Hand-over after the visit to a specialist maker of remote inspection equipment, who sells through dealers.

They want a tethered magnetic crawler on tracks, with a tilting camera and an ultrasonic thickness probe. It replaces scaffolding and divers on steel tanks, hulls and the outside of large pipes. They expect 150 a year.

What it has to do:
- Haul 14 kg up clean, upright steel, tether included. The tether is theirs: up to 100 m at 0.092 kg/m.
- Stay where it is if the supply fails.
- Run at 3 m/min or more, and cross weld seams 3 mm high.
- Work on flat plate and along pipes down to 750 mm outside diameter. Resetting by hand between jobs is fine.
- Pass an inspection opening 350 mm wide and 260 mm high, standing on its tracks.
- Weigh no more than 7 kg without tether, since it is carried up ladders.
- Work in salt water to 60 m, and from 0 to 45 °C.
- Run from their 48 V controller, drawing at most 90 W.
- Give an HD picture, with the view going from 60° down to 120° up and back.
- Carry their twin-crystal transducer, 10 mm in diameter with a 12 mm head, keep it square to the steel over seams, and feed it water.

Dealers repair these on their own benches with hand tools. A worn track must not send the whole machine back to the factory.

The works cost should stay under 6,500 euros, without tether and controller. They won't pay for tooling that 150 a year can't earn back.

The maker has a mid-sized shop with mills, lathes, a laser, a press brake, welding and printers. Outside firms do castings, mouldings, gears, heat treatment, plating, anodising, springs and circuit boards. Catalogue parts are welcome.

## Design

**What the wall asks**

The load that matters is the climb. I take 8 kg for the crawler and 14 kg for tether and tools: 22 kg, or 215 N, held by friction alone. The tether takes 9.2 kg of the 14 at full length.

Electromagnets could hold that, but they let go when the supply fails and eat into the 90 W. So the magnets are permanent. Each side has a row of neodymium blocks under a 10 mm steel yoke, two of 50 x 25 x 15 mm and a smaller one between them magnetised lengthwise. The housing floor runs 5.5 mm above the steel and the magnets 6.8 mm. I estimate 850 N for both rows, and 530 N when a 3 mm weld lifts the crawler. The friction needed is then 215/850 = 0.25, or 0.41 on the weld. Rubber on clean steel should give that; the pull has still to be measured.

**A drive that fits inside a belt**

With motors in the chassis, torque would have to cross whatever joint lets the tracks fit a pipe. I put each motor inside its track, so that only a lead crosses. The side members stand 30 mm apart and the motor with gearhead, brake and encoder is 73 mm long, so it lies lengthwise. A bevel pair turns the drive, and three spur gears in the inboard side member bring it back to the sprocket.

Each track lifts 107 N. The magnets also press the belt's teeth on their slide strip, which costs 0.12 x 425 = 51 N. At the belt's 25.5 mm pitch radius that makes 158 x 0.0255 = 4.0 N·m, with bushes and seals on top. The gearhead gives 1.7 N·m, and 2.8:1 behind it, less losses, gives 4.4 N·m. Whether the rest covers bushes and seals is not shown. At the 6.4 N·m peak the belt pulls 251 N against its rating of 1,400 N. The brake holds 0.02 x 172 x 2.8 = 9.6 N·m at the sprocket, where the hanging load asks 2.7.

Rolling bearings and gears run behind seals. The idler and the sprocket shaft's outer end run wet, in PPS bushes on 316 stainless, because PPS does not swell. The gears are case-hardened 16MnCr5, the slide strip polyethylene, the track housing and side members anodised 6061.

The cost aim decides much here. The left track is the right one turned over, with both edges of its side members tapped, so one set of pieces makes 300 modules a year. Belt, bevels, bearings and gearmotors are bought in. Castings would need patterns and still need every bore machined, so the housings are milled from stock, and plain plates such as the uprights are laser cut.

**Pipes, and a head that stays upright**

On a 750 mm pipe the steel under a track 125 mm from the middle slopes at about 19°. A rigid frame would ride on the belts' inner edges. So track, magnets and side plate swing together on two pins in the chassis, up to 20°. The 750 mm pipe needs 17.6°, and full cant suits about 650 mm.

The magnets pull each side back toward flat with 425 x (78 - 30) mm = 20 N·m. One M6 screw a side, worked from the rear, clamps both cant brackets; I estimate 60 N·m of hold, to be tested. On a pipe the steel also falls away under the magnets. Three hollow jack screws lower each row, one turn for 6° of cant.

If the camera head stood on the side plates, canting would strain it. Its two 6 mm uprights stand on the chassis instead. The head turns on two fixed stainless axles, with a slip ring in the right one. Its motor gives 0.3 N·m through 3:1 gears, about 0.8 after losses; a 1.3 kg head with its centre 40 mm off the axis would ask 0.5. A knock must not strip the gears, so the large one is pinched between friction washers by a 748 N disc spring and slips at 0.12 x 748 x 2 x 0.0076 = 1.4 N·m. The face is 121 mm wide and dips between side plates cut back to 124 mm.

At 60 m the water presses with 0.6 N/mm². The camera window is 4 mm toughened glass over a 40 mm bore: 1.2 x 0.6 x 20²/4² = 18 N/mm². Every window sits on a shoulder behind it, so depth presses it home. The chassis lid, 4 mm over a 90 x 85 mm room, sees about 90 N/mm², and more round its socket holes. The 3 mm floor, if flat, would see 160; what its steps and ribs leave, and the holes' peak, must still be worked out against a yield of 240.

**The probe**

The probe rides ahead of the tracks. On a single swinging arm, 22° of travel would tip it by 22°. Two arms as a parallelogram keep it upright over 28 mm, and the shoe needs only 10° of roll and pitch of its own. Two springs press it down, and a knurled knob sets the lower stop.

The arms are 6061 and the carrier's back plate and cradle 316. The cradle's cheeks end in skis. When they strike an edge hard, the cheeks land on the back plate, and most of the push goes into the pivot blocks and not through the roll pivot. The probe block and wear shoe are acetal, cheap to replace.

If something forces the probe up past its top stop, it levers the nose off the steel: 850 x 0.137/0.258 = 450 N, about 500 with the weight. The stop bar then sees about 105 N/mm² where it is 15 mm deep and nearly 120 near its tip, half the yield of 6061. The shoe's two small pivots would crush first: before release they must be made thicker and longer.

**Leads, assembly and service**

The tether's strength member is shackled to a lug milled in one with the chassis. Inside, a converter makes 24 V with its baseplate on a raised seat of the chassis, and a modem carries video and commands. Three sockets on the lid feed the tracks and the head; the head's is larger, so its plug can't be swapped with a track's. Each supply that leaves the hull has its own resettable fuse, except the motors', whose current their drivers limit.

The chassis is filled and closed first, then takes brackets and probe holder. Complete sides follow, then the head on its uprights. To change a track, a dealer unplugs its lead, cuts a tie and takes out four M5 screws from above. Test ports let him check the seals.

**Against the brief**

The changes that I ask for before release are not yet in the model: it lacks the safety line's chassis eye, the motors' joint current cap and a magnet gauge, and still has the heavy sides, the head's pressed dowels and the shoe's small pivots.

- 14 kg up a wall: to be tested, drive and grip alike. The drive gives 4.4 N·m against just over 4; the strip's friction and the seals' drag must still be worked out, and may call for a higher gearhead ratio, for which the speed has room. Wet paint and overhead work will bear less. There, or after a forgotten magnet reset, the crawler could drop on someone: before release it needs a safety line from a fall arrester above, on its own chassis eye, both sized for the fall. The ground beneath must be fenced off as well, since from overhead it swings down before the line holds. The eye is missed so far. With the nose up, a line to the chassis has to pass the head and the probe, and the head's face turns down to 12 mm above the nose frame's wall, where the probe's lead and hose already lie. The line's way, the arrester's pull on 22 kg and an eye that bears it have still to be worked out. Steering under full load scrubs the tracks sideways and asks more torque: to be worked out against the 6.4 N·m peak, then tested.
- Holding without supply: brakes met, 9.6 N·m against 2.7; the magnets need no supply, but their grip is to be tested.
- Speed: met, 22.5 rpm x 160 mm = 3.6 m/min.
- 3 mm seams: met for clearance, with 5 mm under the side members; grip on the seam to be tested.
- 750 mm pipe: met for fit, grip to be tested. The magnets must be reset by hand, and a forgotten reset costs grip. Back on flat steel it leaves 2.6 mm, too little for a seam: a gauge must show the setting.
- Opening: met with the sides flat, 310 mm wide, and 234 high with the lamps at their highest. At full cant it is 334 wide and stands 30 mm higher, so the lamps must then be turned level.
- Mass: I specify 6.95 kg, but my sum of the pieces comes to about 7.95. Count it as missed until a machine is weighed. More than half of the sum lies in the two sides, with their motors and magnets. Thinner milling won't shed 0.95 kg, as the side members are already down to 1.5 mm in their pockets and the head housing to 2 mm. Before release the sides need a lighter layout, or the 1.3 kg head needs a mount that opens by hand, in place of its pressed dowels, and the buyer must agree that it goes up separately. That would leave about 6.65 kg, to be weighed.
- 60 m and salt water: to be pressure tested, lid and floor above all; corrosion round the stainless screws in aluminium to be tested.
- 0 to 45 °C: to be tested; converter and LEDs sit on aluminium, but the track motors' 10 W of heat each has still to be worked out.
- 90 W: to be measured at rated load, about 67 W, or 81 W if the converter loses a tenth and the tether 7 W. To be measured at the peak too: with both motors at their current limit and full speed the loads alone would reach 89 W, and the losses would take it past 90. So the drive board must cap what both motors draw together at 2.0 A, where the climb takes 1.8. The loads then come to 72 W, and with a tenth lost in the converter and 8 W in the tether the controller gives 88 W. The cap shortens the drivers' pulses, which costs speed and not the 6.4 N·m left for steering. If the tether's wires are 1.5 mm², which the buyer must confirm, at least 42 of the 48 V reach the converter, which works from 36.
- Camera: met, HD, from 82° down to 143° up and back. The tilt has no brake; whether its gearhead holds it is to be tested.
- Transducer: met for fit and water feed. Missed for squareness while the shoe climbs a seam, as 3 mm under its 20 mm sole tips it 9°: the buyer must say whether readings beside seams will do. Coupling there to be tested.
- Dealer repair: met for tracks.
- Cost: not costed; every piece needs a price at 150 a year before release. Shared track pieces, stock material and catalogue drives serve it.

design.py (build123d, millimetres) builds the pieces and their assembly, and ends with product, the parts list, where each made piece names the folder of its shop programs. Its other words: bodies: what moves as one, the first standing still; joins: how the copies of a body hold; joints: a tree, each at 0 in the pose drawn; stops: copies that meet at the end of a range; loops: pins that close a linkage; couples: gears, screws, belts and cables; rolls: how it runs on the floor; springs: their two ends; cables: drawn only; order: each copy with the way it comes from, and how far; show: about six seconds of the product at work; along: threaded on before the wire is fixed; yearly: how many are made in a year; spec: the ratings, loads, sizes and flows of such a product; drives: what moves each axis; tools: tool points with their payload; tolerances: datums, sizes and fits that matter, by piece. Part 1 of 4:

FILE: design.py
"""Tethered magnetic inspection crawler: two canting track modules, a tilting camera head and a sprung probe holder."""

from math import acos, atan2, cos, degrees, hypot, pi, radians, sin, tan

from build123d import *


X, Y, Z = Vector(1, 0, 0), Vector(0, 1, 0), Vector(0, 0, 1)
UP, DOWN = (Align.CENTER, Align.CENTER, Align.MIN), (Align.CENTER, Align.CENTER, Align.MAX)
SIDES = (1, -1)  # right, left

# ---------------------------------------------------------------- standard sizes
PITCH = {2: 0.4, 2.5: 0.45, 3: 0.5, 4: 0.7, 5: 0.8, 6: 1, 8: 1.25, 10: 1.5}
CLEAR = {2: 2.4, 2.5: 2.9, 3: 3.4, 4: 4.5, 5: 5.5, 6: 6.6}
CAP_HEAD = {3: (5.5, 2.5), 4: (7, 3), 5: (8.5, 4), 6: (10, 5)}  # ISO 4762: across, key
BUTTON_HEAD = {3: (5.7, 1.65, 2), 4: (7.6, 2.2, 2.5)}  # ISO 7380: across, high, key
PAN_HEAD = {2.5: (5, 2.1), 3: (5.6, 2.4)}  # ISO 7045: across, high
SUNK_HEAD = {3: (6.72, 2), 4: (8.96, 2.5), 5: (11.2, 3)}  # ISO 10642: across, key
CROSS_HEAD = {2: 3.8, 2.5: 4.7, 3: 5.5, 4: 7.5}  # ISO 7046: across
BEARING = {"686": (6, 8.2, 13, 5), "697": (7, 9.8, 17, 5), "608": (8, 12.5, 22, 7), "6800": (10, 12.9, 19, 5), "6900": (10, 13.8, 22, 6), "6803": (17, 19.9, 26, 5)}  # bore, inner ring, outside, width
NEEDLES, NEEDLE, NEEDLE_COUNT, NEEDLE_CUP = (8, 12, 8), 1.5, 15, 0.5  # HK0808: bore, outside, width; its needles and its wall
IDLER_BUSH, SHAFT_BUSH, ROLL_BUSH = (8, 10, 10, 15), (10, 12, 7, 18), (6, 8, 4, 12)  # ISO 3547 flanged bushes: bore, outside, length, flange
REAR_BUSH, FRONT_BUSH, ARM_BUSH_L = (5, 7), (6, 8), 15  # ISO 3547 sleeve bushes: bore, outside
BUSH_PLAY = 0.08  # the bushes run under water: they are of PPS, which does not swell, and their bores are this much over size
CORD, GROOVE_W, GROOVE_DEEP = 1.5, 2, 1.15  # O-ring cord and its groove
KEY_W, KEY_IN_SHAFT, KEY_IN_HUB = 3, 1.8, 1.4  # DIN 6885 for a 10 mm shaft
LEAD = 0.3  # lead-in chamfers
BACKLASH = 0.08
TIGHT, SLIP, RING_FIT = 0.02, 0.02, 0.01  # a dowel's hole under and over its size; a bearing's bore under its size
GLASS_PLAY, GLASS_GROOVE = 0.15, 1.2  # a window floats this far off its seat on its O-ring, which lies this deep
AXLE_HOLE = 5.1  # the probe holder's axles run through four cheeks

# ---------------------------------------------------------------- track module: origin mid belt at axle height, +x outboard
TRACK_X, AXLE_Z = 125, 30
AXLE_Y = 100
BELT_W, BELT_PITCH, WHEEL_TEETH = 29, 10, 16
WHEEL_R, BELT_R, CLEAT_R = 24.5, 26.5, 30
WHEEL_W, BELT_TOOTH, TOOTH_GAP = 28, (5.3, 2.5, 40), (6.57, 3.4, 50)  # T10 of ISO 17396: wide, deep, flank angle
CLEAT_FOOT, CLEAT_TOP = 5, 3.6
WHEEL_TURN = -12  # where the cleats stand
CHANNEL, MEMBER_T, MEMBER_R, MEMBER_BEVEL = 15, 15, 25, 5
MEMBER_OUT = CHANNEL + MEMBER_T
BAY_STEPS, BAY_R = [(22.5, 9.5), (20.8, 11.5), (19, 13.5)], 4.5  # lightening pockets: half height, depth
OUTER_BAYS, GEAR_BAYS = [(-86, -43), (-27, -9), (3, 23), (41, 77)], [(-86, -71.5), (-27, -16), (-4, 16)]
TENSION_X, TENSION_SEAT, AXLE_SLOT, AXLE_END_D = 20.5, -119, (-106, -92), 7
MOUNT_X, OUTER_MOUNTS, INNER_MOUNTS = 21, (-3, 83), (-10, 22)
HOUSING_H, HOUSING_Y = 19, (-68, 72)
SIDE_SCREW_X, SIDE_SCREWS = 23.5, [(y, z) for y in (-38, 36) for z in (-15, 15)]
OUTER_DOWELS, GEAR_DOWELS = [(-31, 14.5), (28, -14.5)], [(-31, -14.5)]
STRIP_T, STRIP_SCREWS = 3, [(x, y) for x in (-10.5, 10.5) for y in (-44, 66)]
SKI_L, SKI_ANGLE, SKI_TOP, SKI_ROOM = 10, 25, 2.5, (-71.3, 72.3)  # the strip's ends turn up round the housing and the motor plug, and lead the belt's teeth on
PORT_X, PORT_Y, PORT_D, PORT_W, PORT_SCREWS, PORT_FLANGE = -21, -56, 8, 26, 9, 3  # the penetrator lies in a channel, behind the magnets
SLEEVE_D, SLEEVE_Y, SLEEVE_FLOOR, SLEEVE_NOSE = 26, (-60, 36), 3, (24.5, 5)
PINION_BEARINGS = [SLEEVE_Y[1] - k * BEARING["6900"][3] for k in (1, 2)]
MOTOR_D, MOTOR_PCD, MOTOR_Y, MOTOR_SCREW_SINK = 22, 17, PINION_BEARINGS[1] - SLEEVE_FLOOR, 0.4
MICRO_PLUG = (6.5, 8, 3)  # across, long, deep in its socket
PLUG_T, PLUG_SCREWS, TONGUE_W, TONGUE_H = 3, [(9.5, 13), (-9.5, -13)], 6, 3
MODULE, PINION_TEETH, MIDDLE_TEETH, DRIVE_TEETH = 1, 20, 24, 28
BEVEL_TEETH, BEVEL_FACE = (14, 28), 4.7
MIDDLE_Y = AXLE_Y - MODULE * (DRIVE_TEETH + MIDDLE_TEETH) / 2
CROSS_Y = MIDDLE_Y - MODULE * (MIDDLE_TEETH + PINION_TEETH) / 2
GEAR_X, GEAR_W, CIRCLIP_X = -25, 6, -24.3
CHAMBER_D, CHAMBER_FLOOR, BEVEL_PIN_X = 31, 8.3, -1.5
GEAR_FLOOR, COVER_X, COVER_T, COVER_BOSS, COVER_FRONT = -18.5, -27, 3, 2.5, 31
MIDDLE_HUB_X, MIDDLE_PIN = (GEAR_FLOOR + COVER_X - NEEDLES[2]) / 2, (-30.2, 14)  # the pin: from x, long
CASE_Y, CASE_R, CASE_GROOVE_R, COVER_SCREW_R = 56, 15.6, 17.4, 20.7
COVER_SCREWS = [(y, z) for y in (CASE_Y, (CASE_Y + AXLE_Y) / 2, AXLE_Y) for z in (-COVER_SCREW_R, COVER_SCREW_R)] + [(CASE_Y - COVER_SCREW_R, 0), (AXLE_Y + COVER_SCREW_R, 0)]
CARRIER_SCREW_R, CARRIER_RING_R, CARRIER_GROOVES, CARRIER_SEAL = 12.8, 16.75, (4, 7.5), 10.5
SHAFT_BEARINGS, SHAFT_COLLAR = (-17.5, 16), (-12.5, 3.5)
CROSS_BEARINGS, CROSS_SEATS = (-17.5, 8), (8.005, 6.005)
CROSS_SPIGOT = CROSS_BEARINGS[0] + BEARING["608"][3]
GEAR_KEY, WHEEL_KEY = (-20.9, 6), (10.2, 10)  # middle, length
IDLER_FLANGE_X, IDLER_SEAT = 13.7, IDLER_BUSH[1] - 0.03

# ---------------------------------------------------------------- side plates and magnets (right side)
PLATE_Z, PLATE_T, PLATE_X, PLATE_Y = 75, 5, (61, 155), (-103, 90)
PLATE_TOP = PLATE_Z + PLATE_T
PLATE_CLIP = (93, -7)  # the clipped corner runs from this x on the front edge to this y on the outer edge
RISER, RISER_R = (12, 14, PLATE_Z - AXLE_Z - MEMBER_R), 1.5
HANDLE_X, HANDLE_Y, HANDLE_W, HANDLE_H, HANDLE_BAR, HANDLE_POST = 139, 40, 12, 28, 7, 10
HANDLE_L = 72
HANDLE_SCREWS = [(HANDLE_X, HANDLE_Y + s * (HANDLE_L - HANDLE_POST) / 2) for s in SIDES]
RAIL_X, RAIL_Y, RAIL_CLIP, RAIL_T = (92, 117), (-96, 50), -63, 5
RAIL_SCREWS = [(99, -82), (112.5, -59), (112.5, 42)]
LEVEL_SCREW, LEVEL_SHIM = (88.5, -98.5), 0.5  # its tip is a steel landing for the upright's foot, and is shimmed to meet it
LEAD_TIE, LEAD_TIE_SPAN = (95, 64), 8.3
HEAD_ROOM_X, HEAD_ROOM_Y = 62, (-88, -24)  # the head's face dips between the sides as it tilts down; plate, pad and bracket stand back to here
PAD_Y, PAD_T = (-51, -26), 5
MAGNET_X, MAGNET_W, MAGNET_Y, MAGNET_Z = 77, 30, (-102, 28), (5.5, 59)
MAGNET_MID = sum(MAGNET_Y) / 2
# A Halbach row: two blocks with north and south down, and between them one magnetised lengthwise, which unloads the yoke. Both sides pull about 850 N
MAGNET_BLOCK, MIDDLE_BLOCK, MAGNET_FLOOR, YOKE = (25, 50, 15), (25, 15, 15), 1, (25, 64, 10)
MAGNET_STEP = MAGNET_BLOCK[1] + MIDDLE_BLOCK[1]
YOKE_Z = MAGNET_Z[0] + MAGNET_FLOOR + 0.3 + MAGNET_BLOCK[2]
MAGNET_POCKET, POTTING_Z = (26, 120.6, 5.5), YOKE_Z + YOKE[2] + 2  # wide, long, corner; magnets and yoke are cast in up to here
YOKE_SCREWS = [(0, s * 19) for s in SIDES]
PILLAR_D, PILLAR_H = 10, MAGNET_Z[1] - YOKE_Z - YOKE[2]
CASE_SCREWS = [(0, s * 60.8) for s in SIDES]
SPACER_FLOOR, SPACER_SCREWS = 2.5, [(67.5, -96.5), (79.5, -6), (67.5, 22.5)]
# Each spacer screw draws the module up against a hollow jack screw. A key through the plate's hole turns the jack out, one turn for 6 degrees of cant
JACK_D, JACK_PITCH, JACK_L, JACK_KEY, JACK_HOLE = 8, 1, 6, 4, 4.8

# ---------------------------------------------------------------- chassis
BODY_W, BODY_Y, BODY_Z, BODY_WALL, BODY_FLOOR, BODY_FLANGE = 108, (-28, 76), (19, 56), 3, 3, 10
ROOM_W, ROOM_Y, ROOM_R = 90, (-17, 68), 12
LID_T = 4
LID_TOP = BODY_Z[1] + LID_T
LID_SCREW_X, BRACKET_Y, BRACKET_T, FOOT_X, FOOT_L, FOOT_T = 50.3, 45, 10, (54.5, 63), 28, 5
LID_SCREWS = [(s * x, y) for s in SIDES for x, y in ((26, -23), (LID_SCREW_X, -4), (LID_SCREW_X, 25), (LID_SCREW_X, 54), (36, 73.2))] + [(0, 73.2)]
FOOT_SCREWS, FOOT_DOWEL = [(sum(FOOT_X) / 2, BRACKET_Y + y) for y in (-9.5, 9.5)], (sum(FOOT_X) / 2, BRACKET_Y)
LUG_W, LUG_T, LUG_EYE = 50, 6, 95  # the tether's strength member is shackled to this lug
CLIP_AT, CLIP_D, CLIP_T, CLIP_REACH, COUPLING_L = (8.5, 83), 10, 1.2, 13, 26  # two clips on it hold the couplings of the probe's lead and hose
SOCKETS, TEST_PLUG, TETHER_Z = [(26, 58), (-26, 58), (0, 58)], (0, 30), 31
TRACK_BARREL, HEAD_BARREL = 10, 12  # so that a track's plug and the head's cannot change places
BOARD_Z, BOARD_SIZE, BOARD_NOTCH, BOARD_Y, BOARD_T = 40, (86, 64), 34, 18, 1.6
BOARD_HOLES = [(s * 38.5, e * 26) for s in SIDES for e in SIDES]
RIB_X, RIB_TOP, CONVERTER_Y, MODEM_Y, MODULE_W = 27, 27, 2, 34, 26
CANT_X, CANT_Z, CANT_ARM, CANT_RANGE, CANT_T = 47, 26, 16.5, 20, 8
# One tie screw a side, worked from the rear, clamps both cant brackets. It runs outside the hull, through its corner posts, into a nut plate.
TIE_ANGLE, TIE_L, TIE_HOLE, NUT_PLATE, POST_X, POST_L = 74, 130, 6.4, (14, 6), 57, 12  # nut plate: wide, thick
TIE_X, TIE_Z = CANT_X + CANT_ARM * cos(radians(TIE_ANGLE)), CANT_Z + CANT_ARM * sin(radians(TIE_ANGLE))
# The magnets press the slots' ends on the screw, and the screw on the inboard wall of its holes. There the side plate is flat.
STOP_ANGLE = TIE_ANGLE + degrees((TIE_HOLE - 6) / 2 / CANT_ARM)
STOP_X, STOP_Z = CANT_X + CANT_ARM * cos(radians(STOP_ANGLE)), CANT_Z + CANT_ARM * sin(radians(STOP_ANGLE))
CANT_PIN_L, CANT_PIN_IN = 20, 8
CANT_Y = (BODY_Y[0] - CANT_T / 2, BODY_Y[1] + CANT_T / 2)
CANT_SCREW_X, CANT_NECK, CANT_GUSSET, CANT_WASHER_T = (67.5, 79.5), 62, 12, 3
NOSE_SCREWS = [(s * 15, z) for s in SIDES for z in (25, 46)]

# ---------------------------------------------------------------- uprights and head: origin on the tilt axis, looking along -y
HEAD_Y, HEAD_Z, TILT = -46, 134, 7
UPRIGHT_X, UPRIGHT_T = 84.5, 6
UPRIGHT_OUT = UPRIGHT_X + UPRIGHT_T
UPRIGHT_SCREW_Z, UPRIGHT_DOWEL_Z, LEAD_HOLE = (97, 109), (89.5, 116.5), (60, 126)
DOWEL_POSITION = 0.04  # the zone in which the jigs hold each of these dowel holes, so that both dowels go in
UPRIGHT_RELIEF = 85  # the canting side's screws pass under this edge
DRUM_R, DRUM_BORE, DRUM_X, FLANGE_T, HUB_D, HUB_X = 44, 76, 61, 7, 52, 83.5
DRUM_RELIEF = (51, 84)  # to x, across
CAP_IN, CAP_SCREW_R, CAP_SCREW_COUNT, CAP_TURN, CAP_POST_R = DRUM_X - 7, 41, 8, 0, 32.6
CAP_POSTS = [(CAP_POST_R * cos(radians(a)), CAP_POST_R * sin(radians(a))) for a in (60, 180, 300)]
FACE_W, FACE_H, FACE_FLAT, FACE_SIDE = 121, 72, 84, 46
FACE_Y, FACE_T, PORT_T = -60, 3, 8
PORT_FRONT, NOSE_Y = FACE_Y + FACE_T, FACE_Y + FACE_T + PORT_T
FACE_SCREWS = [(s * x, e * z) for s in SIDES for e in SIDES for x, z in ((40.5, 31.5), (56, 19.5))]
FACE_SIDE_SCREWS = [(s * 56, 0) for s in SIDES]
WINDOW_Z, WINDOW_D, LED_D, LASER_D = 2.5, 45, 17, 7.2
LEDS, LASERS = [(s * 38.3, -18) for s in SIDES], [(s * 38.3, 14) for s in SIDES]
LASER_Y, LASER_L = PORT_FRONT + 2.3, 18
WINDOW_GLASS, LED_GLASS, LASER_GLASS, LAMP_GLASS = (49, 4), (21, 2), (14, 2), (31, 3)  # across, thick
WINDOW_RING, LED_RING, LASER_RING, LAMP_RING = 43, 15, 8, 26  # each O-ring lies on the inner wall of a closed groove in its window's seat
WINDOW_BORE, LED_BORE, LASER_BORE, LAMP_BORE = 40, 13, 6, 24  # inside the seats
OPENING, OPENING_R, OPENING_GROOVE = (97, 50), 9, 2
CAMERA = (36, 46, 34)
CAMERA_FOOT_SCREWS, CAMERA_SIDE_SCREWS = [(29.5, e * 6) for e in SIDES], (-36, -12)
TILT_MODULE, TILT_TEETH, TILT_GEAR_W = 0.8, (17, 51), 5
TILT_CENTRES = TILT_MODULE * sum(TILT_TEETH) / 2
TILT_BEARING_X, TILT_SEAL_X, CLUTCH_X, AXLE_END, AXLE_PIN_X = 66, 76.2, 54, 39, 87.2
CLUTCH_WASHER_X, CLUTCH_THREAD, CLUTCH_KEY = CLUTCH_X - TILT_GEAR_W - 3, 44, (3, 4)  # the keyed washer; where the thread ends; its tab: wide, from the axis
TILT_LEG, TILT_PLATE, TILT_BOSS, ANGLE_HOLES, TILT_MOTOR_SCREWS = 13, 3, 2, 16, 5.5
TILT_BEARINGS, TILT_MOTOR_Z, TILT_MOTOR_BOSS = (7, 12), 20, 6  # on the tilt bracket: the pinion's own two bearings, and the gearhead's face
TILT_SEAT = TILT_BEARINGS[1] + BEARING["697"][3]
TILT_FLOOR, TILT_SOCKET = TILT_SEAT + MOTOR_SCREW_SINK, (2.1, 4.2, 5)  # the socket for the gearhead's two flats: across them, along them, deep
SLIP_RING_X, RIGHT_AXLE_END, HEAD_BOARD_GAP, HEAD_BOARD_D, ANGLE_BOARD = 58, 109, 5, 74, (22, 39)
SLIP_RING_SCREW_X, SLIP_RING_PLUG, HEAD_BOARD_HOLE, HUB_THREAD = 61.5, (81, 12), 9, 10
LAMP_X, LAMP_Z, LAMP_FRONT, LAMP_L = 35, 59, -64, 56
LAMP_D, BEZEL_D, BEZEL_L, LAMP_HEX, LAMP_FLAT = 33, 36, 14, 28, 15
LAMP_DOME = (27, 2.5)  # across, high
LAMP_COLLAR = (LAMP_L - BEZEL_L - 1.5, LAMP_L - BEZEL_L)  # the bezel stops on it, and cannot clamp the glass
LAMP_REAR, LAMP_MOUTH, LAMP_FLOOR = LAMP_FRONT + LAMP_L, 50, 36
LAMP_BOLT_Y, LAMP_PIN_Y, LAMP_WIRE, SADDLE = -37.5, -30.5, 7.5, (18, (-46, -28))
LED_T, LED_POCKET, LED_WIRE = 1.6, 6.5, 5.4  # the LEDs' boards lie on their backs, and the wires come round their edges
FACE_LED, LAMP_LED = (12, 2, 0), (20, 6, 270)  # across, notches, the first one's angle

# ---------------------------------------------------------------- probe holder
NOSE_X, NOSE_FRONT, NOSE_BACK, NOSE_Z, NOSE_SLOT_TOP = (28, 57), -90, -37, (15, 63), 58.5
NOSE_WALL_Y, NOSE_TONGUE, NOSE_RELIEF = -43, (44, 19, 52), -46
PIVOT_Y, PIVOT_Z, PIVOT_SPAN, ROLLER_AT = -83, 46.5, 26.5, (-70, 56)
AXLES = [(PIVOT_Y, PIVOT_Z), (PIVOT_Y, PIVOT_Z - PIVOT_SPAN), ROLLER_AT]
ARM_L, ARM_X, ARM_H, ARM_DROP = 73.5, (35.5, 49.5), 13, 6.6
ARM_BUSH_X = (sum(ARM_X) - ARM_BUSH_L) / 2  # the bushes stand out of the rails, so that no metal rubs
ARM_ROOM = (ARM_BUSH_X - 0.1, ARM_BUSH_X + ARM_BUSH_L + 0.1)
KNOB_Y, WEB_Y, WEB_TOP, ANCHOR_AT, LIFT_SPRING_X = -46, (-44, -18), ARM_H / 2 - 0.3, (-39.5, -3.2), 22.5
# The stop bar bears the whole pull that lifts the nose, about 500 N on the probe
BAR_W, BAR_END, BAR_ROOT, BAR_SCREW_Z = 10, -135, NOSE_WALL_Y + 1.5, (25, 40)
BAR_TIP_Z, BAR_WAIST_Z, BAR_ROOT_Z = (26, 32), (26, 41), (19, 46)
ARM_TIE, ARM_TIE_T = (-50, -34), 6
FRONT_PIVOT_Y, FRONT_PIVOT_Z = PIVOT_Y - ARM_L * cos(radians(ARM_DROP)), PIVOT_Z - ARM_L * sin(radians(ARM_DROP))
# the carrier: origin on the roll axis, in the back plate's front face
ROLL_Y, ROLL_Z, ROLL_RANGE, ROLL_STOP_R = -166, 28, 10, 14
BACK_W, BACK_T, BACK_Z, BACK_RECESS = 70, 4, (-22.5, 22.5), 46
BLOCK_X, BLOCK_L, BLOCK_Z = (18.5, ARM_ROOM[0]), 13, (-22, 20)
BOLT_AT, LOW_SCREW_AT = (28.5, 15), (27, -6)
CRADLE_W, CRADLE_Y, CRADLE_Z, CHEEK_T = 42.6, (-15.5, -0.3), (-22.5, 22), 3.5
CRADLE_TOE = [(CRADLE_Y[0], -16), (-18.5, -19), (-18.5, -20), (-13, CRADLE_Z[0])]  # each cheek ends in a ski
CRADLE_ARCH, CHEEK_GAP = -7.5, 0.6  # below the arch the cheeks roll clear of the back plate, and land on it when the skis strike something
CRADLE_BOSS, CRADLE_BACK, THUMB_Y = (20.6, 25.3), -2.7, -6.5
ROD_Z, ROD_D, ROD_SPRING_X, LATCH_DEPTH, LATCH_ANGLE, LATCH_TRAVEL = (13, -16.7), 5, 27, 1, 30, 2.6  # the upper rod is the latch
HOLDER_W, HOLDER_FRONT, HOLDER_TOP = 35.2, -8.8, 15.8
RODS = [(HOLDER_FRONT - ROD_D / 2 + LATCH_DEPTH, ROD_Z[0]), (HOLDER_FRONT - ROD_D / 2 - 0.05, ROD_Z[1])]
LATCH_WAY = Vector(0, -sin(radians(LATCH_ANGLE)), cos(radians(LATCH_ANGLE)))
# the wear shoe and the transducer in it: origin on the pitch axis
PITCH_Y, PITCH_Z, PITCH_RANGE, EAR_X = 8, -20.5, 10, (10, 14)
SHOE_W, SHOE_SOLE, SHOE_RAMP, SHOE_DECK, SHOE_TOWER = 19.6, (10, -7), (5, 35), -1.2, (-7, 10, 6)  # sole: half length, z; ramp: high, angle; tower: front, back, top
WATER_GAP, WATER_POOL, WATER_INLET, TRANSDUCER, TRANSDUCER_SCREW_Z = 0.4, 16.4, (-6.3, 6.6), (10, 12, 4), 2.5  # transducer: across, its head across and high
KNOB_TIP, KNOB_PELLET, LIFT_UP, LIFT_DOWN, LIFT_FLAT = -9, 8.5, 14, 8, 0.38  # flat steel lies LIFT_FLAT degrees down, a pipe's crown at full cant 4.8
KNOB_FLAT, KNOB_DOWN = 360, 2385  # degrees that the knob is backed off for each
LIFT_TIPPED = 2  # the arms rise this far when the shoe stands on an edge of its sole
LIFT_SPRING, ROD_SPRING = (1, 8.5, 19), (0.6, 4.8, 30)  # wire, outside, coils
AXLE_GROOVE, ANCHOR_GROOVE, ROD_GROOVE, PROBE_TIE_Y = 4, 2.8, 3, -92  # the springs' hooks lie on these diameters

# ---------------------------------------------------------------- plugs on the boards, in each board's frame
DRIVE_PLUGS = {"supply": (-BOARD_NOTCH, 0), "modem": (BOARD_NOTCH - 1, 0), "right": (21, 32), "left": (-21, 32), "head": (0, 31)}  # their mouths
HEAD_PLUGS = {"slip ring": (-11, 0), "camera": (11, -11), "motor": (29, 0), "angle": (11, 11), "LEDs": (-8, 29), "lamps": (-4, -30), "lasers": (-19, -23)}
ANGLE_PLUG, PLUG_HIGH = (6.5, 0), 6


# ================================================================ features
def at(point, way=Z, clock=None):
    """A place whose z points along way, and whose x points along clock."""
    return Location(Plane(point, x_dir=clock, z_dir=way))


def ring_of(radius, count, start=0):
    return [(radius * cos(a), radius * sin(a)) for a in (radians(start + 360 * k / count) for k in range(count))]


def on_x(x, spots):
    return [(x, y, z) for y, z in spots]


def on_y(y, spots):
    return [(x, y, z) for x, z in spots]


def on_z(z, spots):
    return [(x, y, z) for x, y in spots]


def front(y):
    """A sketch plane across y, drawn in x and z; it extrudes toward the front."""
    return Plane.XZ.offset(-y)


def holes(points, way, d, depth, mouth=0):
    """Plain holes into a face that looks along way; mouth is the width of a 90 degree countersink."""
    with Locations(*[at(p, way) for p in points]):
        Cylinder(d / 2, depth, align=DOWN, mode=Mode.SUBTRACT)
        if mouth:
            Cone(d / 2, mouth / 2, (mouth - d) / 2, align=DOWN, mode=Mode.SUBTRACT)


def seats(points, way, d, depth):
    """Fitting bores with a lead-in."""
    holes(points, way, d, depth, d + 2 * LEAD)


def tapped(points, way, d, depth, pitch=None):
    """Blind threads, with the tap drill's hole and point beyond them."""
    pitch = pitch or PITCH[d]
    core, deep = d - pitch, depth + 2 * pitch
    with Locations(*[at(p, way) for p in points]):
        add(spun((0, 0), (d / 2, 0), (d / 2, -depth), (core / 2, -depth), (core / 2, -deep), (0, -deep - 0.3 * core)), mode=Mode.SUBTRACT)


def half_section(*points):
    return Face(Wire.make_polygon([(r, 0, z) for r, z in points]))


def spun(*points):
    return Solid.revolve(half_section(*points), 360, Axis.Z)


def stepped(start, outside, inside=(), lead=LEAD):
    """The half section of a turned piece from z = start: (diameter, z where it ends) outside and inside. Every outer corner is chamfered."""
    def steps(rows):
        return [(d / 2, z) for (d, end), begin in zip(rows, [start] + [z for _, z in rows]) for z in (begin, end)]

    outline = steps(outside) + (steps(inside) if inside else [(0, start), (0, outside[-1][1])])[::-1]
    points = []
    for before, here, after in zip(outline[-1:] + outline, outline, outline[1:] + outline[:1]):
        a, b = Vector(before) - Vector(here), Vector(after) - Vector(here)
        if lead and here[0] and b.cross(a).Z > 0 and min(a.length, b.length) > 2.2 * lead:
            points += [tuple(Vector(here) + v.normalized() * lead)[:2] for v in (a, b)]
        else:
            points.append(here)
    return half_section(*points)


def groove(inner_d, outer_d, z, width):
    """A turned groove between two diameters, from z upward."""
    add(spun((inner_d / 2, z), (outer_d / 2, z), (outer_d / 2, z + width), (inner_d / 2, z + width)), mode=Mode.SUBTRACT)


def span(u, v, radius=0, mode=Mode.ADD):
    """A rectangle between u[0], u[1] and v[0], v[1]."""
    with Locations((sum(u) / 2, sum(v) / 2)):
        size = abs(u[1] - u[0]), abs(v[1] - v[0])
        RectangleRounded(*size, radius, mode=mode) if radius else Rectangle(*size, mode=mode)


def block(x, y, z, mode=Mode.ADD):
    with Locations((sum(x) / 2, sum(y) / 2, sum(z) / 2)):
        Box(abs(x[1] - x[0]), abs(y[1] - y[0]), abs(z[1] - z[0]), mode=mode)


def both(half):
    return -half, half


def flank(module, teeth, radius):
    """Half the angle that an involute tooth covers at this radius."""
    base = module * teeth / 2 * cos(radians(20))
    involute = lambda angle: tan(angle) - angle
    return (pi / 2 - BACKLASH / module) / teeth + involute(radians(20)) - involute(acos(min(base / radius, 1)))


def gear_outline(module, teeth):
    """A 20 degree spur gear with a tooth on +x."""
    pitch = module * teeth / 2
    root, tip = pitch - 1.25 * module, pitch + module
    low = max(root + 0.1 * module, pitch * cos(radians(20)))
    edges = []
    for k in range(teeth):
        def spot(r, side, turn=k):
            a = 2 * pi * turn / teeth + side * flank(module, teeth, max(r, low))
            return r * cos(a), r * sin(a)

        edges += [Edge.make_line(spot(root, -1), spot(low, -1)), Edge.make_three_point_arc(spot(low, -1), spot(pitch, -1), spot(tip, -1)),
                  Edge.make_three_point_arc(spot(tip, -1), spot(tip, 0), spot(tip, 1)), Edge.make_three_point_arc(spot(tip, 1), spot(pitch, 1), spot(low, 1)),
                  Edge.make_line(spot(low, 1), spot(root, 1)), Edge.make_three_point_arc(spot(root, 1), spot(root, 0, k + 0.5), spot(root, -1, k + 1))]
    return Face(Wire(edges))


def cut_teeth(module, teeth, z, width):
    """Cuts the tooth gaps into a turned blank."""
    gaps = Face(Wire.make_circle(module * (teeth / 2 + 2))) - gear_outline(module, teeth)
    extrude(Pos(0, 0, z) * gaps, amount=width, dir=Z, mode=Mode.SUBTRACT)


def hub_keyway(z):
    block((0, 5 + KEY_IN_HUB), both(KEY_W / 2), z, Mode.SUBTRACT)


# ================================================================ standard parts
def shank(d, length):
    return [(0, -length), (0.38 * d, -length), (d / 2, 0.12 * d - length)]


def hex_socket(top, key, depth):
    extrude(Pos(0, 0, top) * Face(Wire.make_polygon(ring_of(key / 2 / cos(pi / 6), 6))), amount=depth, dir=-Z, mode=Mode.SUBTRACT)


def cross_recess(top, d):
    for turn in (0, 90):
        blade = Face(Wire.make_polygon([(x * d, -0.1 * d, top + z * d) for x, z in ((-0.55, 0), (0.55, 0), (0.15, -0.5), (-0.15, -0.5))]))
        add(Rot(0, 0, turn) * Solid.extrude(blade, Y * 0.2 * d), mode=Mode.SUBTRACT)


def make_cap_screw(d, length):
    head, key = CAP_HEAD[d]
    with BuildPart() as screw:
        revolve(half_section(*shank(d, length), (d / 2, 0), (head / 2, 0), (head / 2, 0.9 * d), (head / 2 - 0.1 * d, d), (0, d)), Axis.Z)
        hex_socket(d, key, 0.55 * d)
    return screw.part


def make_button_screw(d, length):
    head, high, key = BUTTON_HEAD[d]
    with BuildPart() as screw:
        revolve(half_section(*shank(d, length), (d / 2, 0), (head / 2, 0), (head / 2, 0.15 * high), (0.44 * head, 0.5 * high), (0.34 * head, 0.82 * high), (0.23 * head, high), (0, high)), Axis.Z)
        hex_socket(high, key, 0.6 * high)
    return screw.part


def make_pan_screw(d, length):
    head, high = PAN_HEAD[d]
    with BuildPart() as screw:
        revolve(half_section(*shank(d, length), (d / 2, 0), (head / 2, 0), (head / 2, 0.45 * high), (0.29 * head, high), (0, high)), Axis.Z)
        cross_recess(high, d)
    return screw.part


def make_sunk_screw(d, length):
    head, key = SUNK_HEAD[d]
    with BuildPart() as screw:
        revolve(half_section(*shank(d, length), (d / 2, (d - head) / 2), (head / 2, 0), (0, 0)), Axis.Z)
        hex_socket(0, key, 0.4 * d)
    return screw.part


def make_cross_screw(d, length):
    head = CROSS_HEAD[d]
    with BuildPart() as screw:
        revolve(half_section(*shank(d, length), (d / 2, (d - head) / 2), (head / 2, 0), (0, 0)), Axis.Z)
        cross_recess(0, d)
    return screw.part


def make_set_screw(d, length):
    with BuildPart() as screw:
        revolve(half_section(*shank(d, length), (d / 2, 0), (0, 0)), Axis.Z)
        hex_socket(0, d / 2, 0.4 * length)
    return screw.part


def make_jack_screw():
    """A hollow lock screw: its hexagon runs right through."""
    with BuildPart() as screw:
        revolve(stepped(-JACK_L, [(JACK_D, 0)], lead=0.5), Axis.Z)
        hex_socket(0, JACK_KEY + 0.1, JACK_L)
    return screw.part


def hexagon(across, z, high):
    """A hexagon with chamfered corners."""
    corner = across / 2 / cos(pi / 6)
    prism = Solid.extrude(Pos(0, 0, z) * Face(Wire.make_polygon(ring_of(corner, 6))), Z * high)
    return prism & spun((0, z), (0.49 * across, z), (corner + 0.05, z + 0.12 * high), (corner + 0.05, z + 0.88 * high), (0.49 * across, z + high), (0, z + high))


def make_hex_bolt(d, length, across, high):
    with BuildPart() as bolt:
        add(hexagon(across, 0, high))
        revolve(half_section(*shank(d, length), (d / 2, 0), (0, 0)), Axis.Z)
    return bolt.part


def make_nut(d, across, high):
    with BuildPart() as nut:
        add(hexagon(across, 0, high))
        Cylinder(d / 2, high, align=UP, mode=Mode.SUBTRACT)
    return nut.part


def make_ring(bore, outside, thick):
    """A washer, sleeve, disc of glass or coil spring."""
    with BuildPart() as ring:
        Cylinder(outside / 2, thick, align=UP)
        if bore:
            Cylinder(bore / 2, thick, align=UP, mode=Mode.SUBTRACT)
    return ring.part


def make_dowel(d, length):
    with BuildPart() as pin:
        revolve(stepped(0, [(d, length)], lead=0.1 * d), Axis.Z)
    return pin.part


def make_roller(d, length):
    with BuildPart() as roller:
        revolve(stepped(0, [(d, length)]), Axis.Z)
    return roller.part


def make_bearing(name):
    """The inner and the outer ring."""
    bore, middle, outside, width = BEARING[name]
    return make_ring(bore, middle, width), make_ring(middle + 0.1, outside, width)


def make_needle_bearing():
    """The drawn cup, and the needles in their cage."""
    bore, outside, width = NEEDLES
    middle, room = (bore + NEEDLE) / 2, width - 2 * NEEDLE_CUP
    with BuildPart() as cup:
        Cylinder(outside / 2, width)
        fillet(cup.edges().filter_by(GeomType.CIRCLE), 0.8 * NEEDLE_CUP)
        Cylinder(outside / 2 - NEEDLE_CUP, room, mode=Mode.SUBTRACT)
        Cylinder(bore / 2 + 0.2 * NEEDLE, width, mode=Mode.SUBTRACT)  # the lips keep the cage in
    with BuildPart() as needles:
        Cylinder(middle + 0.25 * NEEDLE, room - 0.2)
        Cylinder(middle - 0.2 * NEEDLE, room, mode=Mode.SUBTRACT)
        with PolarLocations(middle, NEEDLE_COUNT):
            Cylinder(NEEDLE / 2 - 0.01, room - 0.4 * NEEDLE - 0.6)
    return Pos(0, 0, width / 2) * cup.part, Pos(0, 0, width / 2) * needles.part


def make_bush(bore, outside, length, flange):
    """The flange stands on z = 0."""
    with BuildPart() as bush:
        revolve(stepped(1 - length, [(outside, 0), (flange, 1)], [(bore + BUSH_PLAY, 1)], lead=0), Axis.Z)
    return bush.part


def make_arm_bush(bore, outside):
    return make_ring(bore + BUSH_PLAY, outside, ARM_BUSH_L)


def make_o_ring(bore, cord=CORD):
    with BuildPart() as ring:
        Torus((bore + cord) / 2, cord / 2)
    return ring.part


def make_laid_o_ring(length, width, radius):
    """An O-ring as it lies in a groove with this centre line."""
    with BuildPart() as ring:
        with BuildSketch(mode=Mode.PRIVATE) as line:
            RectangleRounded(length, width, radius) if 2 * radius < width else SlotOverall(length, width)
        path = line.sketch.wire()
        with BuildSketch(Plane(path @ 0, z_dir=path % 0)):
            Circle(CORD / 2)
        sweep(path=path)
    return ring.part


def make_lip_seal(shaft, outside, width=7):
    r, room = shaft / 2, (outside - shaft) / 2
    case = [(0.93, 0), (1, 0.1), (1, 0.9), (0.93, 1), (0.76, 1), (0.72, 0.28)]
    lip = [(0.3, 0.28), (0.3, 0.95), (0.23, 0.95), (0, 0.72), (0.2, 0.28), (0.22, 0)]
    with BuildPart() as seal:
        revolve(half_section(*[(r + a * room, b * width) for a, b in case], *[(r + a * width, b * width) for a, b in lip]), Axis.Z)
    return seal.part


def make_key(length):
    with BuildPart() as key:
        Box(length, KEY_W, KEY_W, align=UP)
    return key.part


def make_circlip():
    with BuildPart() as clip:
        with BuildSketch():
            with Locations((0, 0.4)):
                Circle(6.2)
            span(both(4.2), (-7.2, -3), 0.5)
            Circle(4.8, mode=Mode.SUBTRACT)
            span(both(1.2), (-8, 0), mode=Mode.SUBTRACT)
            with Locations((-2.7, -6), (2.7, -6)):
                Circle(0.75, mode=Mode.SUBTRACT)
        extrude(amount=1)
    return clip.part


def make_e_clip():
    with BuildPart() as clip:
        with BuildSketch():
            Circle(4.5)
            Circle(2, mode=Mode.SUBTRACT)
            span((0, 5), both(1.7), mode=Mode.SUBTRACT)
        extrude(amount=0.7)
    return clip.part


def make_test_plug():
    with BuildPart() as plug:
        revolve(half_section(*shank(6, 5), (3, 0), (4, 0), (4, 1.7), (3.7, 2), (0, 2)), Axis.Z)
        hex_socket(2, 3, 3)
    return plug.part


# ================================================================ track module
def belt_place(run):
    """Point on the wheels' rim line and outward angle, this far along the belt's pitch line from its front."""
    quarter, straight = WHEEL_TEETH * BELT_PITCH / 4, 2 * AXLE_Y
    run = (run + quarter) % (4 * quarter + 2 * straight)
    for centre, angle, along in ((-AXLE_Y, 270, 1), (AXLE_Y, 90, -1)):
        if run < 2 * quarter:
            angle -= 90 * run / quarter
            return (centre + WHEEL_R * cos(radians(angle)), WHEEL_R * sin(radians(angle))), angle
        if run < 2 * quarter + straight:
            return (centre + along * (run - 2 * quarter), along * WHEEL_R), angle - 180
        run -= 2 * quarter + straight


def tooth_outline(wide, deep, angle, over):
    """A belt tooth or its gap, pointing along -x from the rim; over: how far it runs on outward."""
    half = lambda x: wide / 2 + x * tan(radians(angle / 2))
    return Face(Wire.make_polygon([(over, -half(over)), (over, half(over)), (-deep, half(-deep)), (-deep, -half(-deep))]))


def make_belt():
    """An endless timing belt on aramid cords, with nylon-faced teeth and a cleat on every second one."""
    count = WHEEL_TEETH + 4 * AXLE_Y // BELT_PITCH
    first = -WHEEL_TURN * WHEEL_TEETH * BELT_PITCH / 360
    places = [Location(*belt_place(first + k * BELT_PITCH)) for k in range(count)]
    foot, top = BELT_R - WHEEL_R - 0.3, CLEAT_R - WHEEL_R
    with BuildPart() as belt:
        with BuildSketch():
            SlotCenterToCenter(2 * AXLE_Y, 2 * BELT_R)
            SlotCenterToCenter(2 * AXLE_Y, 2 * WHEEL_R, mode=Mode.SUBTRACT)
            with Locations(*places):
                add(tooth_outline(*BELT_TOOTH, 0.3))
            with Locations(*places[::2]):
                Polygon((foot, -CLEAT_FOOT / 2), (top, -CLEAT_TOP / 2), (top, CLEAT_TOP / 2), (foot, CLEAT_FOOT / 2), align=None)
        extrude(amount=BELT_W / 2, both=True)
    return belt.part


def wheel_teeth():
    gap = tooth_outline(*TOOTH_GAP, 0.5)
    gap = gap.fillet_2d(1.6, gap.vertices().group_by(Axis.X)[0])
    with PolarLocations(WHEEL_R, WHEEL_TEETH):
        add(Solid.extrude(Pos(0, 0, -WHEEL_W / 2) * gap, Z * WHEEL_W), mode=Mode.SUBTRACT)


def make_sprocket():
    with BuildPart() as wheel:
        revolve(stepped(-WHEEL_W / 2, [(2 * WHEEL_R, WHEEL_W / 2), (16, SHAFT_BEARINGS[1] - 0.1)], [(39.5, SHAFT_COLLAR[1]), (10, SHAFT_BEARINGS[1] - 0.1)]), Axis.Z)
        wheel_teeth()
        hub_keyway((0, SHAFT_BEARINGS[1]))
        holes(on_z(WHEEL_W / 2, ring_of(13.5, 6, 30)), Z, 9, WHEEL_W / 2)
    return wheel.part


def make_idler():
    """It runs wet on two plastic bushes, whose flanges guide it between the side members."""
    flange = IDLER_BUSH[3]
    with BuildPart() as wheel:
        revolve(stepped(-WHEEL_W / 2, [(2 * WHEEL_R, WHEEL_W / 2)], [(flange + 0.5, -IDLER_FLANGE_X), (IDLER_SEAT, IDLER_FLANGE_X), (flange + 0.5, WHEEL_W / 2)]), Axis.Z)
        wheel_teeth()
        holes(on_z(WHEEL_W / 2, ring_of(13.7, 6)), Z, 10.5, WHEEL_W)
    return wheel.part


def make_idler_axle():
    end = TENSION_X + 4.3
    with BuildPart() as axle:
        revolve(stepped(-end, [(AXLE_END_D, 0.1 - CHANNEL), (IDLER_BUSH[0] - 0.03, CHANNEL - 0.1), (AXLE_END_D, end)], lead=0.2), Axis.Z)
        holes([(4, 0, s * TENSION_X) for s in SIDES], X, 4, 8)
    return axle.part


def side_member(side, bays, web, mounts, dowels):
    """What both side members have; side is the way from the belt to the member."""
    out, inner = X * side, side * CHANNEL
    with BuildPart() as member:
        with BuildSketch(Plane.YZ.offset(inner)):
            SlotCenterToCenter(2 * AXLE_Y, 2 * MEMBER_R)
        extrude(amount=side * MEMBER_T)
        chamfer(member.faces().sort_by(Axis.X)[-1 if side > 0 else 0].edges(), MEMBER_BEVEL)
        for half, deep in BAY_STEPS:
            with BuildSketch(Plane.YZ.offset(inner)):
                span(web, both(10), BAY_R)
                for bay in bays:
                    span(bay, both(half), BAY_R)
            extrude(amount=side * deep, mode=Mode.SUBTRACT)
            with BuildSketch(Plane.YZ.offset(inner)) as nose_bays:
                with Locations((-AXLE_Y, 0)):
                    Circle(half)
                span((-AXLE_Y, -75), both(half))
                span((-2 * AXLE_Y, 0), both(6.5), mode=Mode.SUBTRACT)
                fillet([v for v in nose_bays.vertices() if abs(v.X + AXLE_Y) > 1], BAY_R)
            extrude(amount=side * deep, mode=Mode.SUBTRACT)
        with BuildSketch(Plane.YZ.offset(inner)):  # the idler's axle slides here
            with Locations((sum(AXLE_SLOT) / 2, 0)):
                SlotOverall(AXLE_SLOT[1] - AXLE_SLOT[0], AXLE_END_D + 0.1)
        extrude(amount=side * 10, mode=Mode.SUBTRACT)
        nose = [(side * TENSION_X, -AXLE_Y - MEMBER_R, 0)]
        holes(nose, -Y, 7.6, TENSION_SEAT + AXLE_Y + MEMBER_R)
        holes(nose, -Y, CLEAR[4], MEMBER_R)
        holes(on_x(side * MEMBER_OUT, SIDE_SCREWS), out, CLEAR[3], MEMBER_T)
        holes(on_x(side * MEMBER_OUT, SIDE_SCREWS), out, 6.2, MEMBER_OUT - SIDE_SCREW_X)
        seats(on_x(inner, dowels), -out, 4 + SLIP, 5.5)
        for e in SIDES:  # both edges are tapped, so that the module serves on either side
            tapped([(side * MOUNT_X, y, e * MEMBER_R) for y in mounts], Z * e, 5, 11.5)
    return member.part


def make_outer_member():
    with BuildPart() as member:
        add(side_member(1, OUTER_BAYS, (-86, 86), OUTER_MOUNTS, OUTER_DOWELS))
        with BuildSketch(Plane.YZ.offset(CHANNEL)):
            SlotArc(Pos(AXLE_Y, 0) * Edge.make_circle(17.3, start_angle=-112, end_angle=112), 10.4)
        extrude(amount=BAY_STEPS[0][1], mode=Mode.SUBTRACT)
        _, seat, length, flange = SHAFT_BUSH
        holes([(CHANNEL, AXLE_Y, 0)], -X, flange + 1, SHAFT_BEARINGS[1] + 1 - CHANNEL)
        seats([(SHAFT_BEARINGS[1] + 1, AXLE_Y, 0)], -X, seat - TIGHT, length + 3)
        holes([(CHANNEL, AXLE_Y, 0)], -X, 6, MEMBER_T)  # drains the bush
    return member.part


def make_gear_member():
    inner, case = -CHANNEL, Pos((CASE_Y + AXLE_Y) / 2, 0)
    with BuildPart() as member:
        add(side_member(-1, GEAR_BAYS, (-40.5, 30), INNER_MOUNTS, GEAR_DOWELS))
        block((-MEMBER_OUT, COVER_X), (COVER_FRONT - 0.5, AXLE_Y + MEMBER_R), both(MEMBER_R), Mode.SUBTRACT)
        with BuildSketch(Plane.YZ.offset(COVER_X)):  # gear case
            with Locations(case):
                SlotCenterToCenter(AXLE_Y - CASE_Y, 2 * CASE_R)
        extrude(amount=GEAR_FLOOR - COVER_X, mode=Mode.SUBTRACT)
        with BuildSketch(Plane.YZ.offset(COVER_X)):
            with Locations(case):
                SlotCenterToCenter(AXLE_Y - CASE_Y, 2 * CASE_GROOVE_R + GROOVE_W)
                SlotCenterToCenter(AXLE_Y - CASE_Y, 2 * CASE_GROOVE_R - GROOVE_W, mode=Mode.SUBTRACT)
        extrude(amount=GROOVE_DEEP, mode=Mode.SUBTRACT)
        tapped(on_x(COVER_X, COVER_SCREWS), -X, 3, 6)
        holes([(GEAR_FLOOR, MIDDLE_Y, 0)], -X, NEEDLES[0] + SLIP, sum(MIDDLE_PIN) - GEAR_FLOOR)  # the pin is bonded here with retaining compound
        with Locations(at((0, CROSS_Y, 0), X)):  # spigot into the bevel chamber
            add(spun((0, inner), (15.48, inner), (15.48, CROSS_SPIGOT - LEAD), (15.48 - LEAD, CROSS_SPIGOT), (0, CROSS_SPIGOT)))
        seats([(CROSS_SPIGOT, CROSS_Y, 0)], X, BEARING["608"][2] - RING_FIT, BEARING["608"][3])
        holes([(inner, CROSS_Y, 0)], X, 18.5, 4)
        seats([(inner, AXLE_Y, 0)], X, 19 - RING_FIT, inner - SHAFT_BEARINGS[0])
        holes([(inner, AXLE_Y, 0)], X, 16.5, 4)
        with BuildSketch(Plane.YZ.offset(inner)):
            with Locations((AXLE_Y, 0)):
                Circle(CARRIER_RING_R + GROOVE_W / 2)
                Circle(CARRIER_RING_R - GROOVE_W / 2, mode=Mode.SUBTRACT)
        extrude(amount=-GROOVE_DEEP, mode=Mode.SUBTRACT)
        holes([(GEAR_FLOOR, AXLE_Y + y, z) for y, z in ring_of(CARRIER_SCREW_R, 3)], -X, CLEAR[2.5], 4, CROSS_HEAD[2.5])
        block((-MEMBER_OUT, PORT_X), [PORT_Y + y for y in both(PORT_W / 2)], both(MEMBER_R), Mode.SUBTRACT)  # the lead's channel, to both edges
        with BuildSketch(Plane.YZ.offset(inner)):  # lightening behind it
            for e in SIDES:
                span((-84, PORT_Y + PORT_W / 2), (e * 9, e * BAY_STEPS[0][0]), BAY_R)
        extrude(amount=-3.5, mode=Mode.SUBTRACT)
        holes([(inner, PORT_Y, 0)], X, PORT_D + 0.1, MEMBER_T)
        holes([(inner, PORT_Y + y, 0) for y in both(PORT_SCREWS)], X, 3, MEMBER_T)
        for x, way in ((inner, X), (PORT_X, -X)):
            holes([(x, PORT_Y, 0)], way, PORT_D + 2 * GROOVE_W, GROOVE_DEEP)
    return member.part


def make_gear_cover():
    """Bears the far end of the middle gear's pin, and has the module's test port."""
    with BuildPart() as cover:
        with BuildSketch():
            span((COVER_FRONT, AXLE_Y + 10), both(MEMBER_R - 0.5), 2)
            span((AXLE_Y, AXLE_Y + 11), both(MEMBER_R), mode=Mode.SUBTRACT)
            with Locations((AXLE_Y, 0)):
                Circle(MEMBER_R - 0.5)
        extrude(amount=COVER_T)
        with Locations((MIDDLE_Y, 0), (CROSS_Y, 0)):
            Cylinder(6, COVER_BOSS, align=DOWN)
        holes(on_z(COVER_T, COVER_SCREWS), Z, CLEAR[3], COVER_T)
        seats([(MIDDLE_Y, 0, COVER_T)], Z, NEEDLES[0] + SLIP, COVER_X - MIDDLE_PIN[0] + 0.3)
        holes([(CROSS_Y, 0, COVER_T)], Z, 6, COVER_T + COVER_BOSS)
    return cover.part

def make_track_housing():
    with BuildPart() as housing:
        block(both(CHANNEL), HOUSING_Y, both(HOUSING_H))
        face = [(0, HOUSING_Y[0], 0)]
        holes(face, -Y, SLEEVE_D, SLEEVE_Y[1] - SLEEVE_NOSE[1] - HOUSING_Y[0], SLEEVE_D + 1.2)
        holes(face, -Y, SLEEVE_NOSE[0], SLEEVE_Y[1] - HOUSING_Y[0])
        holes(face, -Y, 19, CROSS_Y - 10 - HOUSING_Y[0])  # its shoulder keeps the pinion's bearings in the sleeve
        tapped(on_y(HOUSING_Y[0], PLUG_SCREWS), -Y, 3, 6)
        chamber = [(-CHANNEL, CROSS_Y, 0)]
        holes(chamber, -X, CHAMBER_D, CHANNEL + CHAMBER_FLOOR)
        holes(chamber, -X, CHAMBER_D + 2 * GROOVE_W, GROOVE_DEEP)
        seats([(CHAMBER_FLOOR, CROSS_Y, 0)], -X, 13 - RING_FIT, CROSS_BEARINGS[1] + 5 - CHAMBER_FLOOR)
        holes([(CHAMBER_FLOOR, CROSS_Y, 0)], -X, 10, CROSS_BEARINGS[1] + 5.5 - CHAMBER_FLOOR)
        holes([(-CHANNEL, PORT_Y, 0)], -X, PORT_D + 0.1, 4)
        for s, dowels in zip(SIDES, (OUTER_DOWELS, GEAR_DOWELS)):
            tapped(on_x(s * CHANNEL, SIDE_SCREWS), X * s, 3, 8.3)
            seats(on_x(s * CHANNEL, dowels), X * s, 4 - TIGHT, 5.5)
            tapped(on_z(s * HOUSING_H, STRIP_SCREWS), Z * s, 3, 6)
            for low, deep in ((10, 4.5), (14.5, 11)):
                with BuildSketch(Plane.YZ.offset(s * CHANNEL)):
                    for e in SIDES:
                        for bay in ((-59, -48), (-27, 24)):
                            span(bay, (e * low, e * 30), BAY_R)
                extrude(amount=-s * deep, mode=Mode.SUBTRACT)
    return housing.part


def make_slide_strip():
    (near, far), tip = HOUSING_Y, SKI_L * tan(radians(SKI_ANGLE)) - STRIP_T
    far -= 2  # keeps the rear ski clear of the sprocket
    with BuildPart() as strip:
        with BuildSketch(Plane.YZ):
            Polygon((near, -STRIP_T), (far, -STRIP_T), (far + SKI_L, tip), (far + SKI_L, SKI_TOP), (near - SKI_L, SKI_TOP), (near - SKI_L, tip), align=None)
            span(SKI_ROOM, (0, SKI_TOP), mode=Mode.SUBTRACT)
        extrude(amount=BELT_W / 2, both=True)
        holes(on_z(-STRIP_T, STRIP_SCREWS), -Z, CLEAR[3], STRIP_T, SUNK_HEAD[3][0] + 0.4)
    return strip.part


def make_motor_sleeve():
    """Holds the gearmotor, and in its nose the bevel pinion's own two bearings."""
    length, face, seat = (y - SLEEVE_Y[0] for y in (SLEEVE_Y[1], MOTOR_Y, PINION_BEARINGS[1]))
    sunk, screws = seat - MOTOR_SCREW_SINK, ring_of(MOTOR_PCD / 2, 3)
    with BuildPart() as sleeve:
        revolve(stepped(0, [(SLEEVE_D - 0.06, length - SLEEVE_NOSE[1] - 0.3), (SLEEVE_NOSE[0] - 0.2, length)],
                        [(MOTOR_D + 0.5, face), (12, sunk), (18, seat), (BEARING["6900"][2] + RING_FIT, length)]), Axis.Z)
        holes(on_z(seat, screws), Z, CROSS_HEAD[2.5] + 0.1, MOTOR_SCREW_SINK)
        holes(on_z(sunk, screws), Z, CLEAR[2.5], SLEEVE_FLOOR, CROSS_HEAD[2.5])
        block(both(TONGUE_W / 2), both(SLEEVE_D), (0, TONGUE_H + 0.3), Mode.SUBTRACT)
        block(both(SLEEVE_D), both(PORT_D / 2 + 0.5), (0, PORT_Y + PORT_D / 2 + 0.5 - SLEEVE_Y[0]), Mode.SUBTRACT)  # passes the penetrator
    return sleeve.part


def make_motor_plug():
    """Closes the motor bore; its two lugs take the motor's torque, and its hollow the slack of the wires."""
    spigot = SLEEVE_Y[0] - HOUSING_Y[0] - 0.15
    with BuildPart() as plug:
        revolve(stepped(-PLUG_T, [(2 * HOUSING_H, 0), (SLEEVE_D - 0.06, spigot + TONGUE_H)], [(0, 0), (19, spigot + TONGUE_H)]), Axis.Z)
        groove(23.6, SLEEVE_D, 3, GROOVE_W)
        for s in SIDES:
            block((s * (TONGUE_W / 2 - 0.05), s * SLEEVE_D), both(SLEEVE_D), (spigot, spigot + TONGUE_H), Mode.SUBTRACT)
            block((s * (CHANNEL - 0.3), s * SLEEVE_D), both(SLEEVE_D), (-PLUG_T, 0), Mode.SUBTRACT)
        holes([(x, -z, 0) for x, z in PLUG_SCREWS], Z, CLEAR[3], PLUG_T)
    return plug.part


def make_gearmotor(d, lengths, boss, shaft, screw, spots):
    """Gearhead, motor and what sits on its tail, behind the face at z = 0."""
    with BuildPart() as motor:
        ends = [-sum(lengths[:k]) for k in range(len(lengths), -1, -1)]
        revolve(stepped(ends[0], [(d - 0.4 * (len(lengths) - 1 - k), z) for k, z in enumerate(ends[1:])] + [(boss, 2)], lead=0), Axis.Z)
        holes([(0, 0, 2)], Z, shaft + 0.06, 8)
        holes(on_z(0, spots), Z, screw, 4.5)
    return motor.part


def make_track_motor():
    """Motor, brake and encoder share one keyed socket in its tail."""
    with BuildPart() as motor:
        add(make_gearmotor(MOTOR_D, TRACK_MOTOR[::-1], 12, 6, 2.5, ring_of(MOTOR_PCD / 2, 3)))
        holes([(0, 0, -sum(TRACK_MOTOR))], -Z, MICRO_PLUG[0] - TIGHT, MICRO_PLUG[2])
    return motor.part


def make_motor_shaft(d, length, flats=1):
    with BuildPart() as shaft:
        revolve(stepped(-5.9, [(d, length)]), Axis.Z)
        for s in SIDES[:flats]:
            block((s * (d / 2 - 0.5), s * d), both(d), (3, length), Mode.SUBTRACT)
    return shaft.part


def make_bevel(teeth, mate, back, nose):
    """A straight bevel gear with its apex at the origin; back and nose: the half section behind and before its root cone."""
    cone, reach = atan2(teeth, mate), MODULE * hypot(teeth, mate) / 2
    heel, rise = Vector(reach * sin(cone), 0, -reach * cos(cone)), Vector(cos(cone), 0, sin(cone))
    virtual, toe = teeth / cos(cone), 1 - BEVEL_FACE / reach
    side = [(h * MODULE, (r := MODULE * (virtual / 2 + h)) * flank(MODULE, virtual, r)) for h in (-1.6, -0.4, 0.3, 0.95)]
    outline = [heel + rise * h + Y * w for h, w in side + [(h, -w) for h, w in side[::-1]]]
    root = heel - rise * 1.25 * MODULE
    with BuildPart() as gear:
        revolve(half_section(*back, (root.X, root.Z), (root.X * toe, root.Z * toe), *nose), Axis.Z)
        with PolarLocations(0, teeth):
            add(Solid.make_loft([Wire.make_polygon([p * k for p in outline]) for k in (0.995, toe + 0.005)], ruled=True))
    return gear.part


def make_bevel_pinion():
    """Its hub runs in two bearings. The bore floats on the gearhead's shaft, which gives it torque only."""
    end, shoulder = PINION_BEARINGS[1] - CROSS_Y, SLEEVE_Y[1] - CROSS_Y
    with BuildPart() as gear:
        add(make_bevel(*BEVEL_TEETH, [(3.05, end), (5.005, end), (5.005, shoulder), (6, shoulder), (6, -15)], [(3.05, -10.2)]))
        block((2.55, 4), both(2), (end, -11))  # the flat in its bore carries the torque
    return gear.part


def make_bevel_wheel():
    with BuildPart() as gear:
        add(make_bevel(*BEVEL_TEETH[::-1], [(4, CROSS_SPIGOT), (5.5, CROSS_SPIGOT), (5.5, -10), (12.5, -10)], [(7, -5.7), (7, 2), (4, 2)]))
        holes([(7, 0, BEVEL_PIN_X)], X, 3 - TIGHT, 14)
    return gear.part


def make_cross_shaft():
    with BuildPart() as shaft:
        revolve(stepped(GEAR_X, [(MODULE * (PINION_TEETH + 2), GEAR_X + GEAR_W), (10, CROSS_BEARINGS[0]), (CROSS_SEATS[0], CROSS_SPIGOT), (7.99, CROSS_BEARINGS[1]), (CROSS_SEATS[1], CROSS_BEARINGS[1] + 4.8)]), Axis.Z)
        fillet(shaft.edges().filter_by(GeomType.CIRCLE).filter_by_position(Axis.Z, GEAR_X + GEAR_W, GEAR_X + GEAR_W).sort_by(SortBy.RADIUS)[0], 0.5)
        cut_teeth(MODULE, PINION_TEETH, GEAR_X, GEAR_W)
        holes([(4, 0, BEVEL_PIN_X)], X, 3 - TIGHT, 8)
    return shaft.part


def make_middle_gear():
    with BuildPart() as gear:
        end = MIDDLE_HUB_X + NEEDLES[2]
        revolve(stepped(MIDDLE_HUB_X, [(16, GEAR_X), (MODULE * (MIDDLE_TEETH + 2), GEAR_X + GEAR_W), (16, end)], [(NEEDLES[1] - RING_FIT, end)]), Axis.Z)
        cut_teeth(MODULE, MIDDLE_TEETH, GEAR_X, GEAR_W)
    return gear.part


def make_drive_gear():
    with BuildPart() as gear:
        revolve(stepped(GEAR_X, [(MODULE * (DRIVE_TEETH + 2), GEAR_X + GEAR_W), (12.6, SHAFT_BEARINGS[0])], [(17, CIRCLIP_X), (10, SHAFT_BEARINGS[0])]), Axis.Z)
        cut_teeth(MODULE, DRIVE_TEETH, GEAR_X, GEAR_W)
        hub_keyway((GEAR_X, 0))
    return gear.part


def make_drive_shaft():
    with BuildPart() as shaft:
        revolve(stepped(GEAR_X - 1.8, [(9.99, SHAFT_COLLAR[0]), (12, SHAFT_COLLAR[1]), (9.99, SHAFT_BEARINGS[1] + SHAFT_BUSH[2])]), Axis.Z)
        groove(9.6, 11, CIRCLIP_X - 1.15, 1.1)  # DIN 471
        with BuildSketch(Plane.YZ.offset(5)):
            for middle, length in (GEAR_KEY, WHEEL_KEY):
                with Locations((0, middle)):
                    SlotCenterToCenter(length, KEY_W, rotation=90)
        extrude(amount=-KEY_IN_SHAFT, mode=Mode.SUBTRACT)
    return shaft.part


def make_seal_carrier():
    """A lip seal outside, then two O-rings with grease between them."""
    end = CARRIER_SEAL + 7.3
    with BuildPart() as carrier:
        revolve(stepped(0, [(38, 9), (27, end)], [(19, SHAFT_BEARINGS[0] + 5 + CHANNEL), (16.5, 3), (12.2, CARRIER_SEAL), (22, end)]), Axis.Z)
        for z in CARRIER_GROOVES:
            groove(12, 14.5, z, GROOVE_W)
        tapped(on_z(0, ring_of(CARRIER_SCREW_R, 3)), -Z, 2.5, 5.5)
    return carrier.part
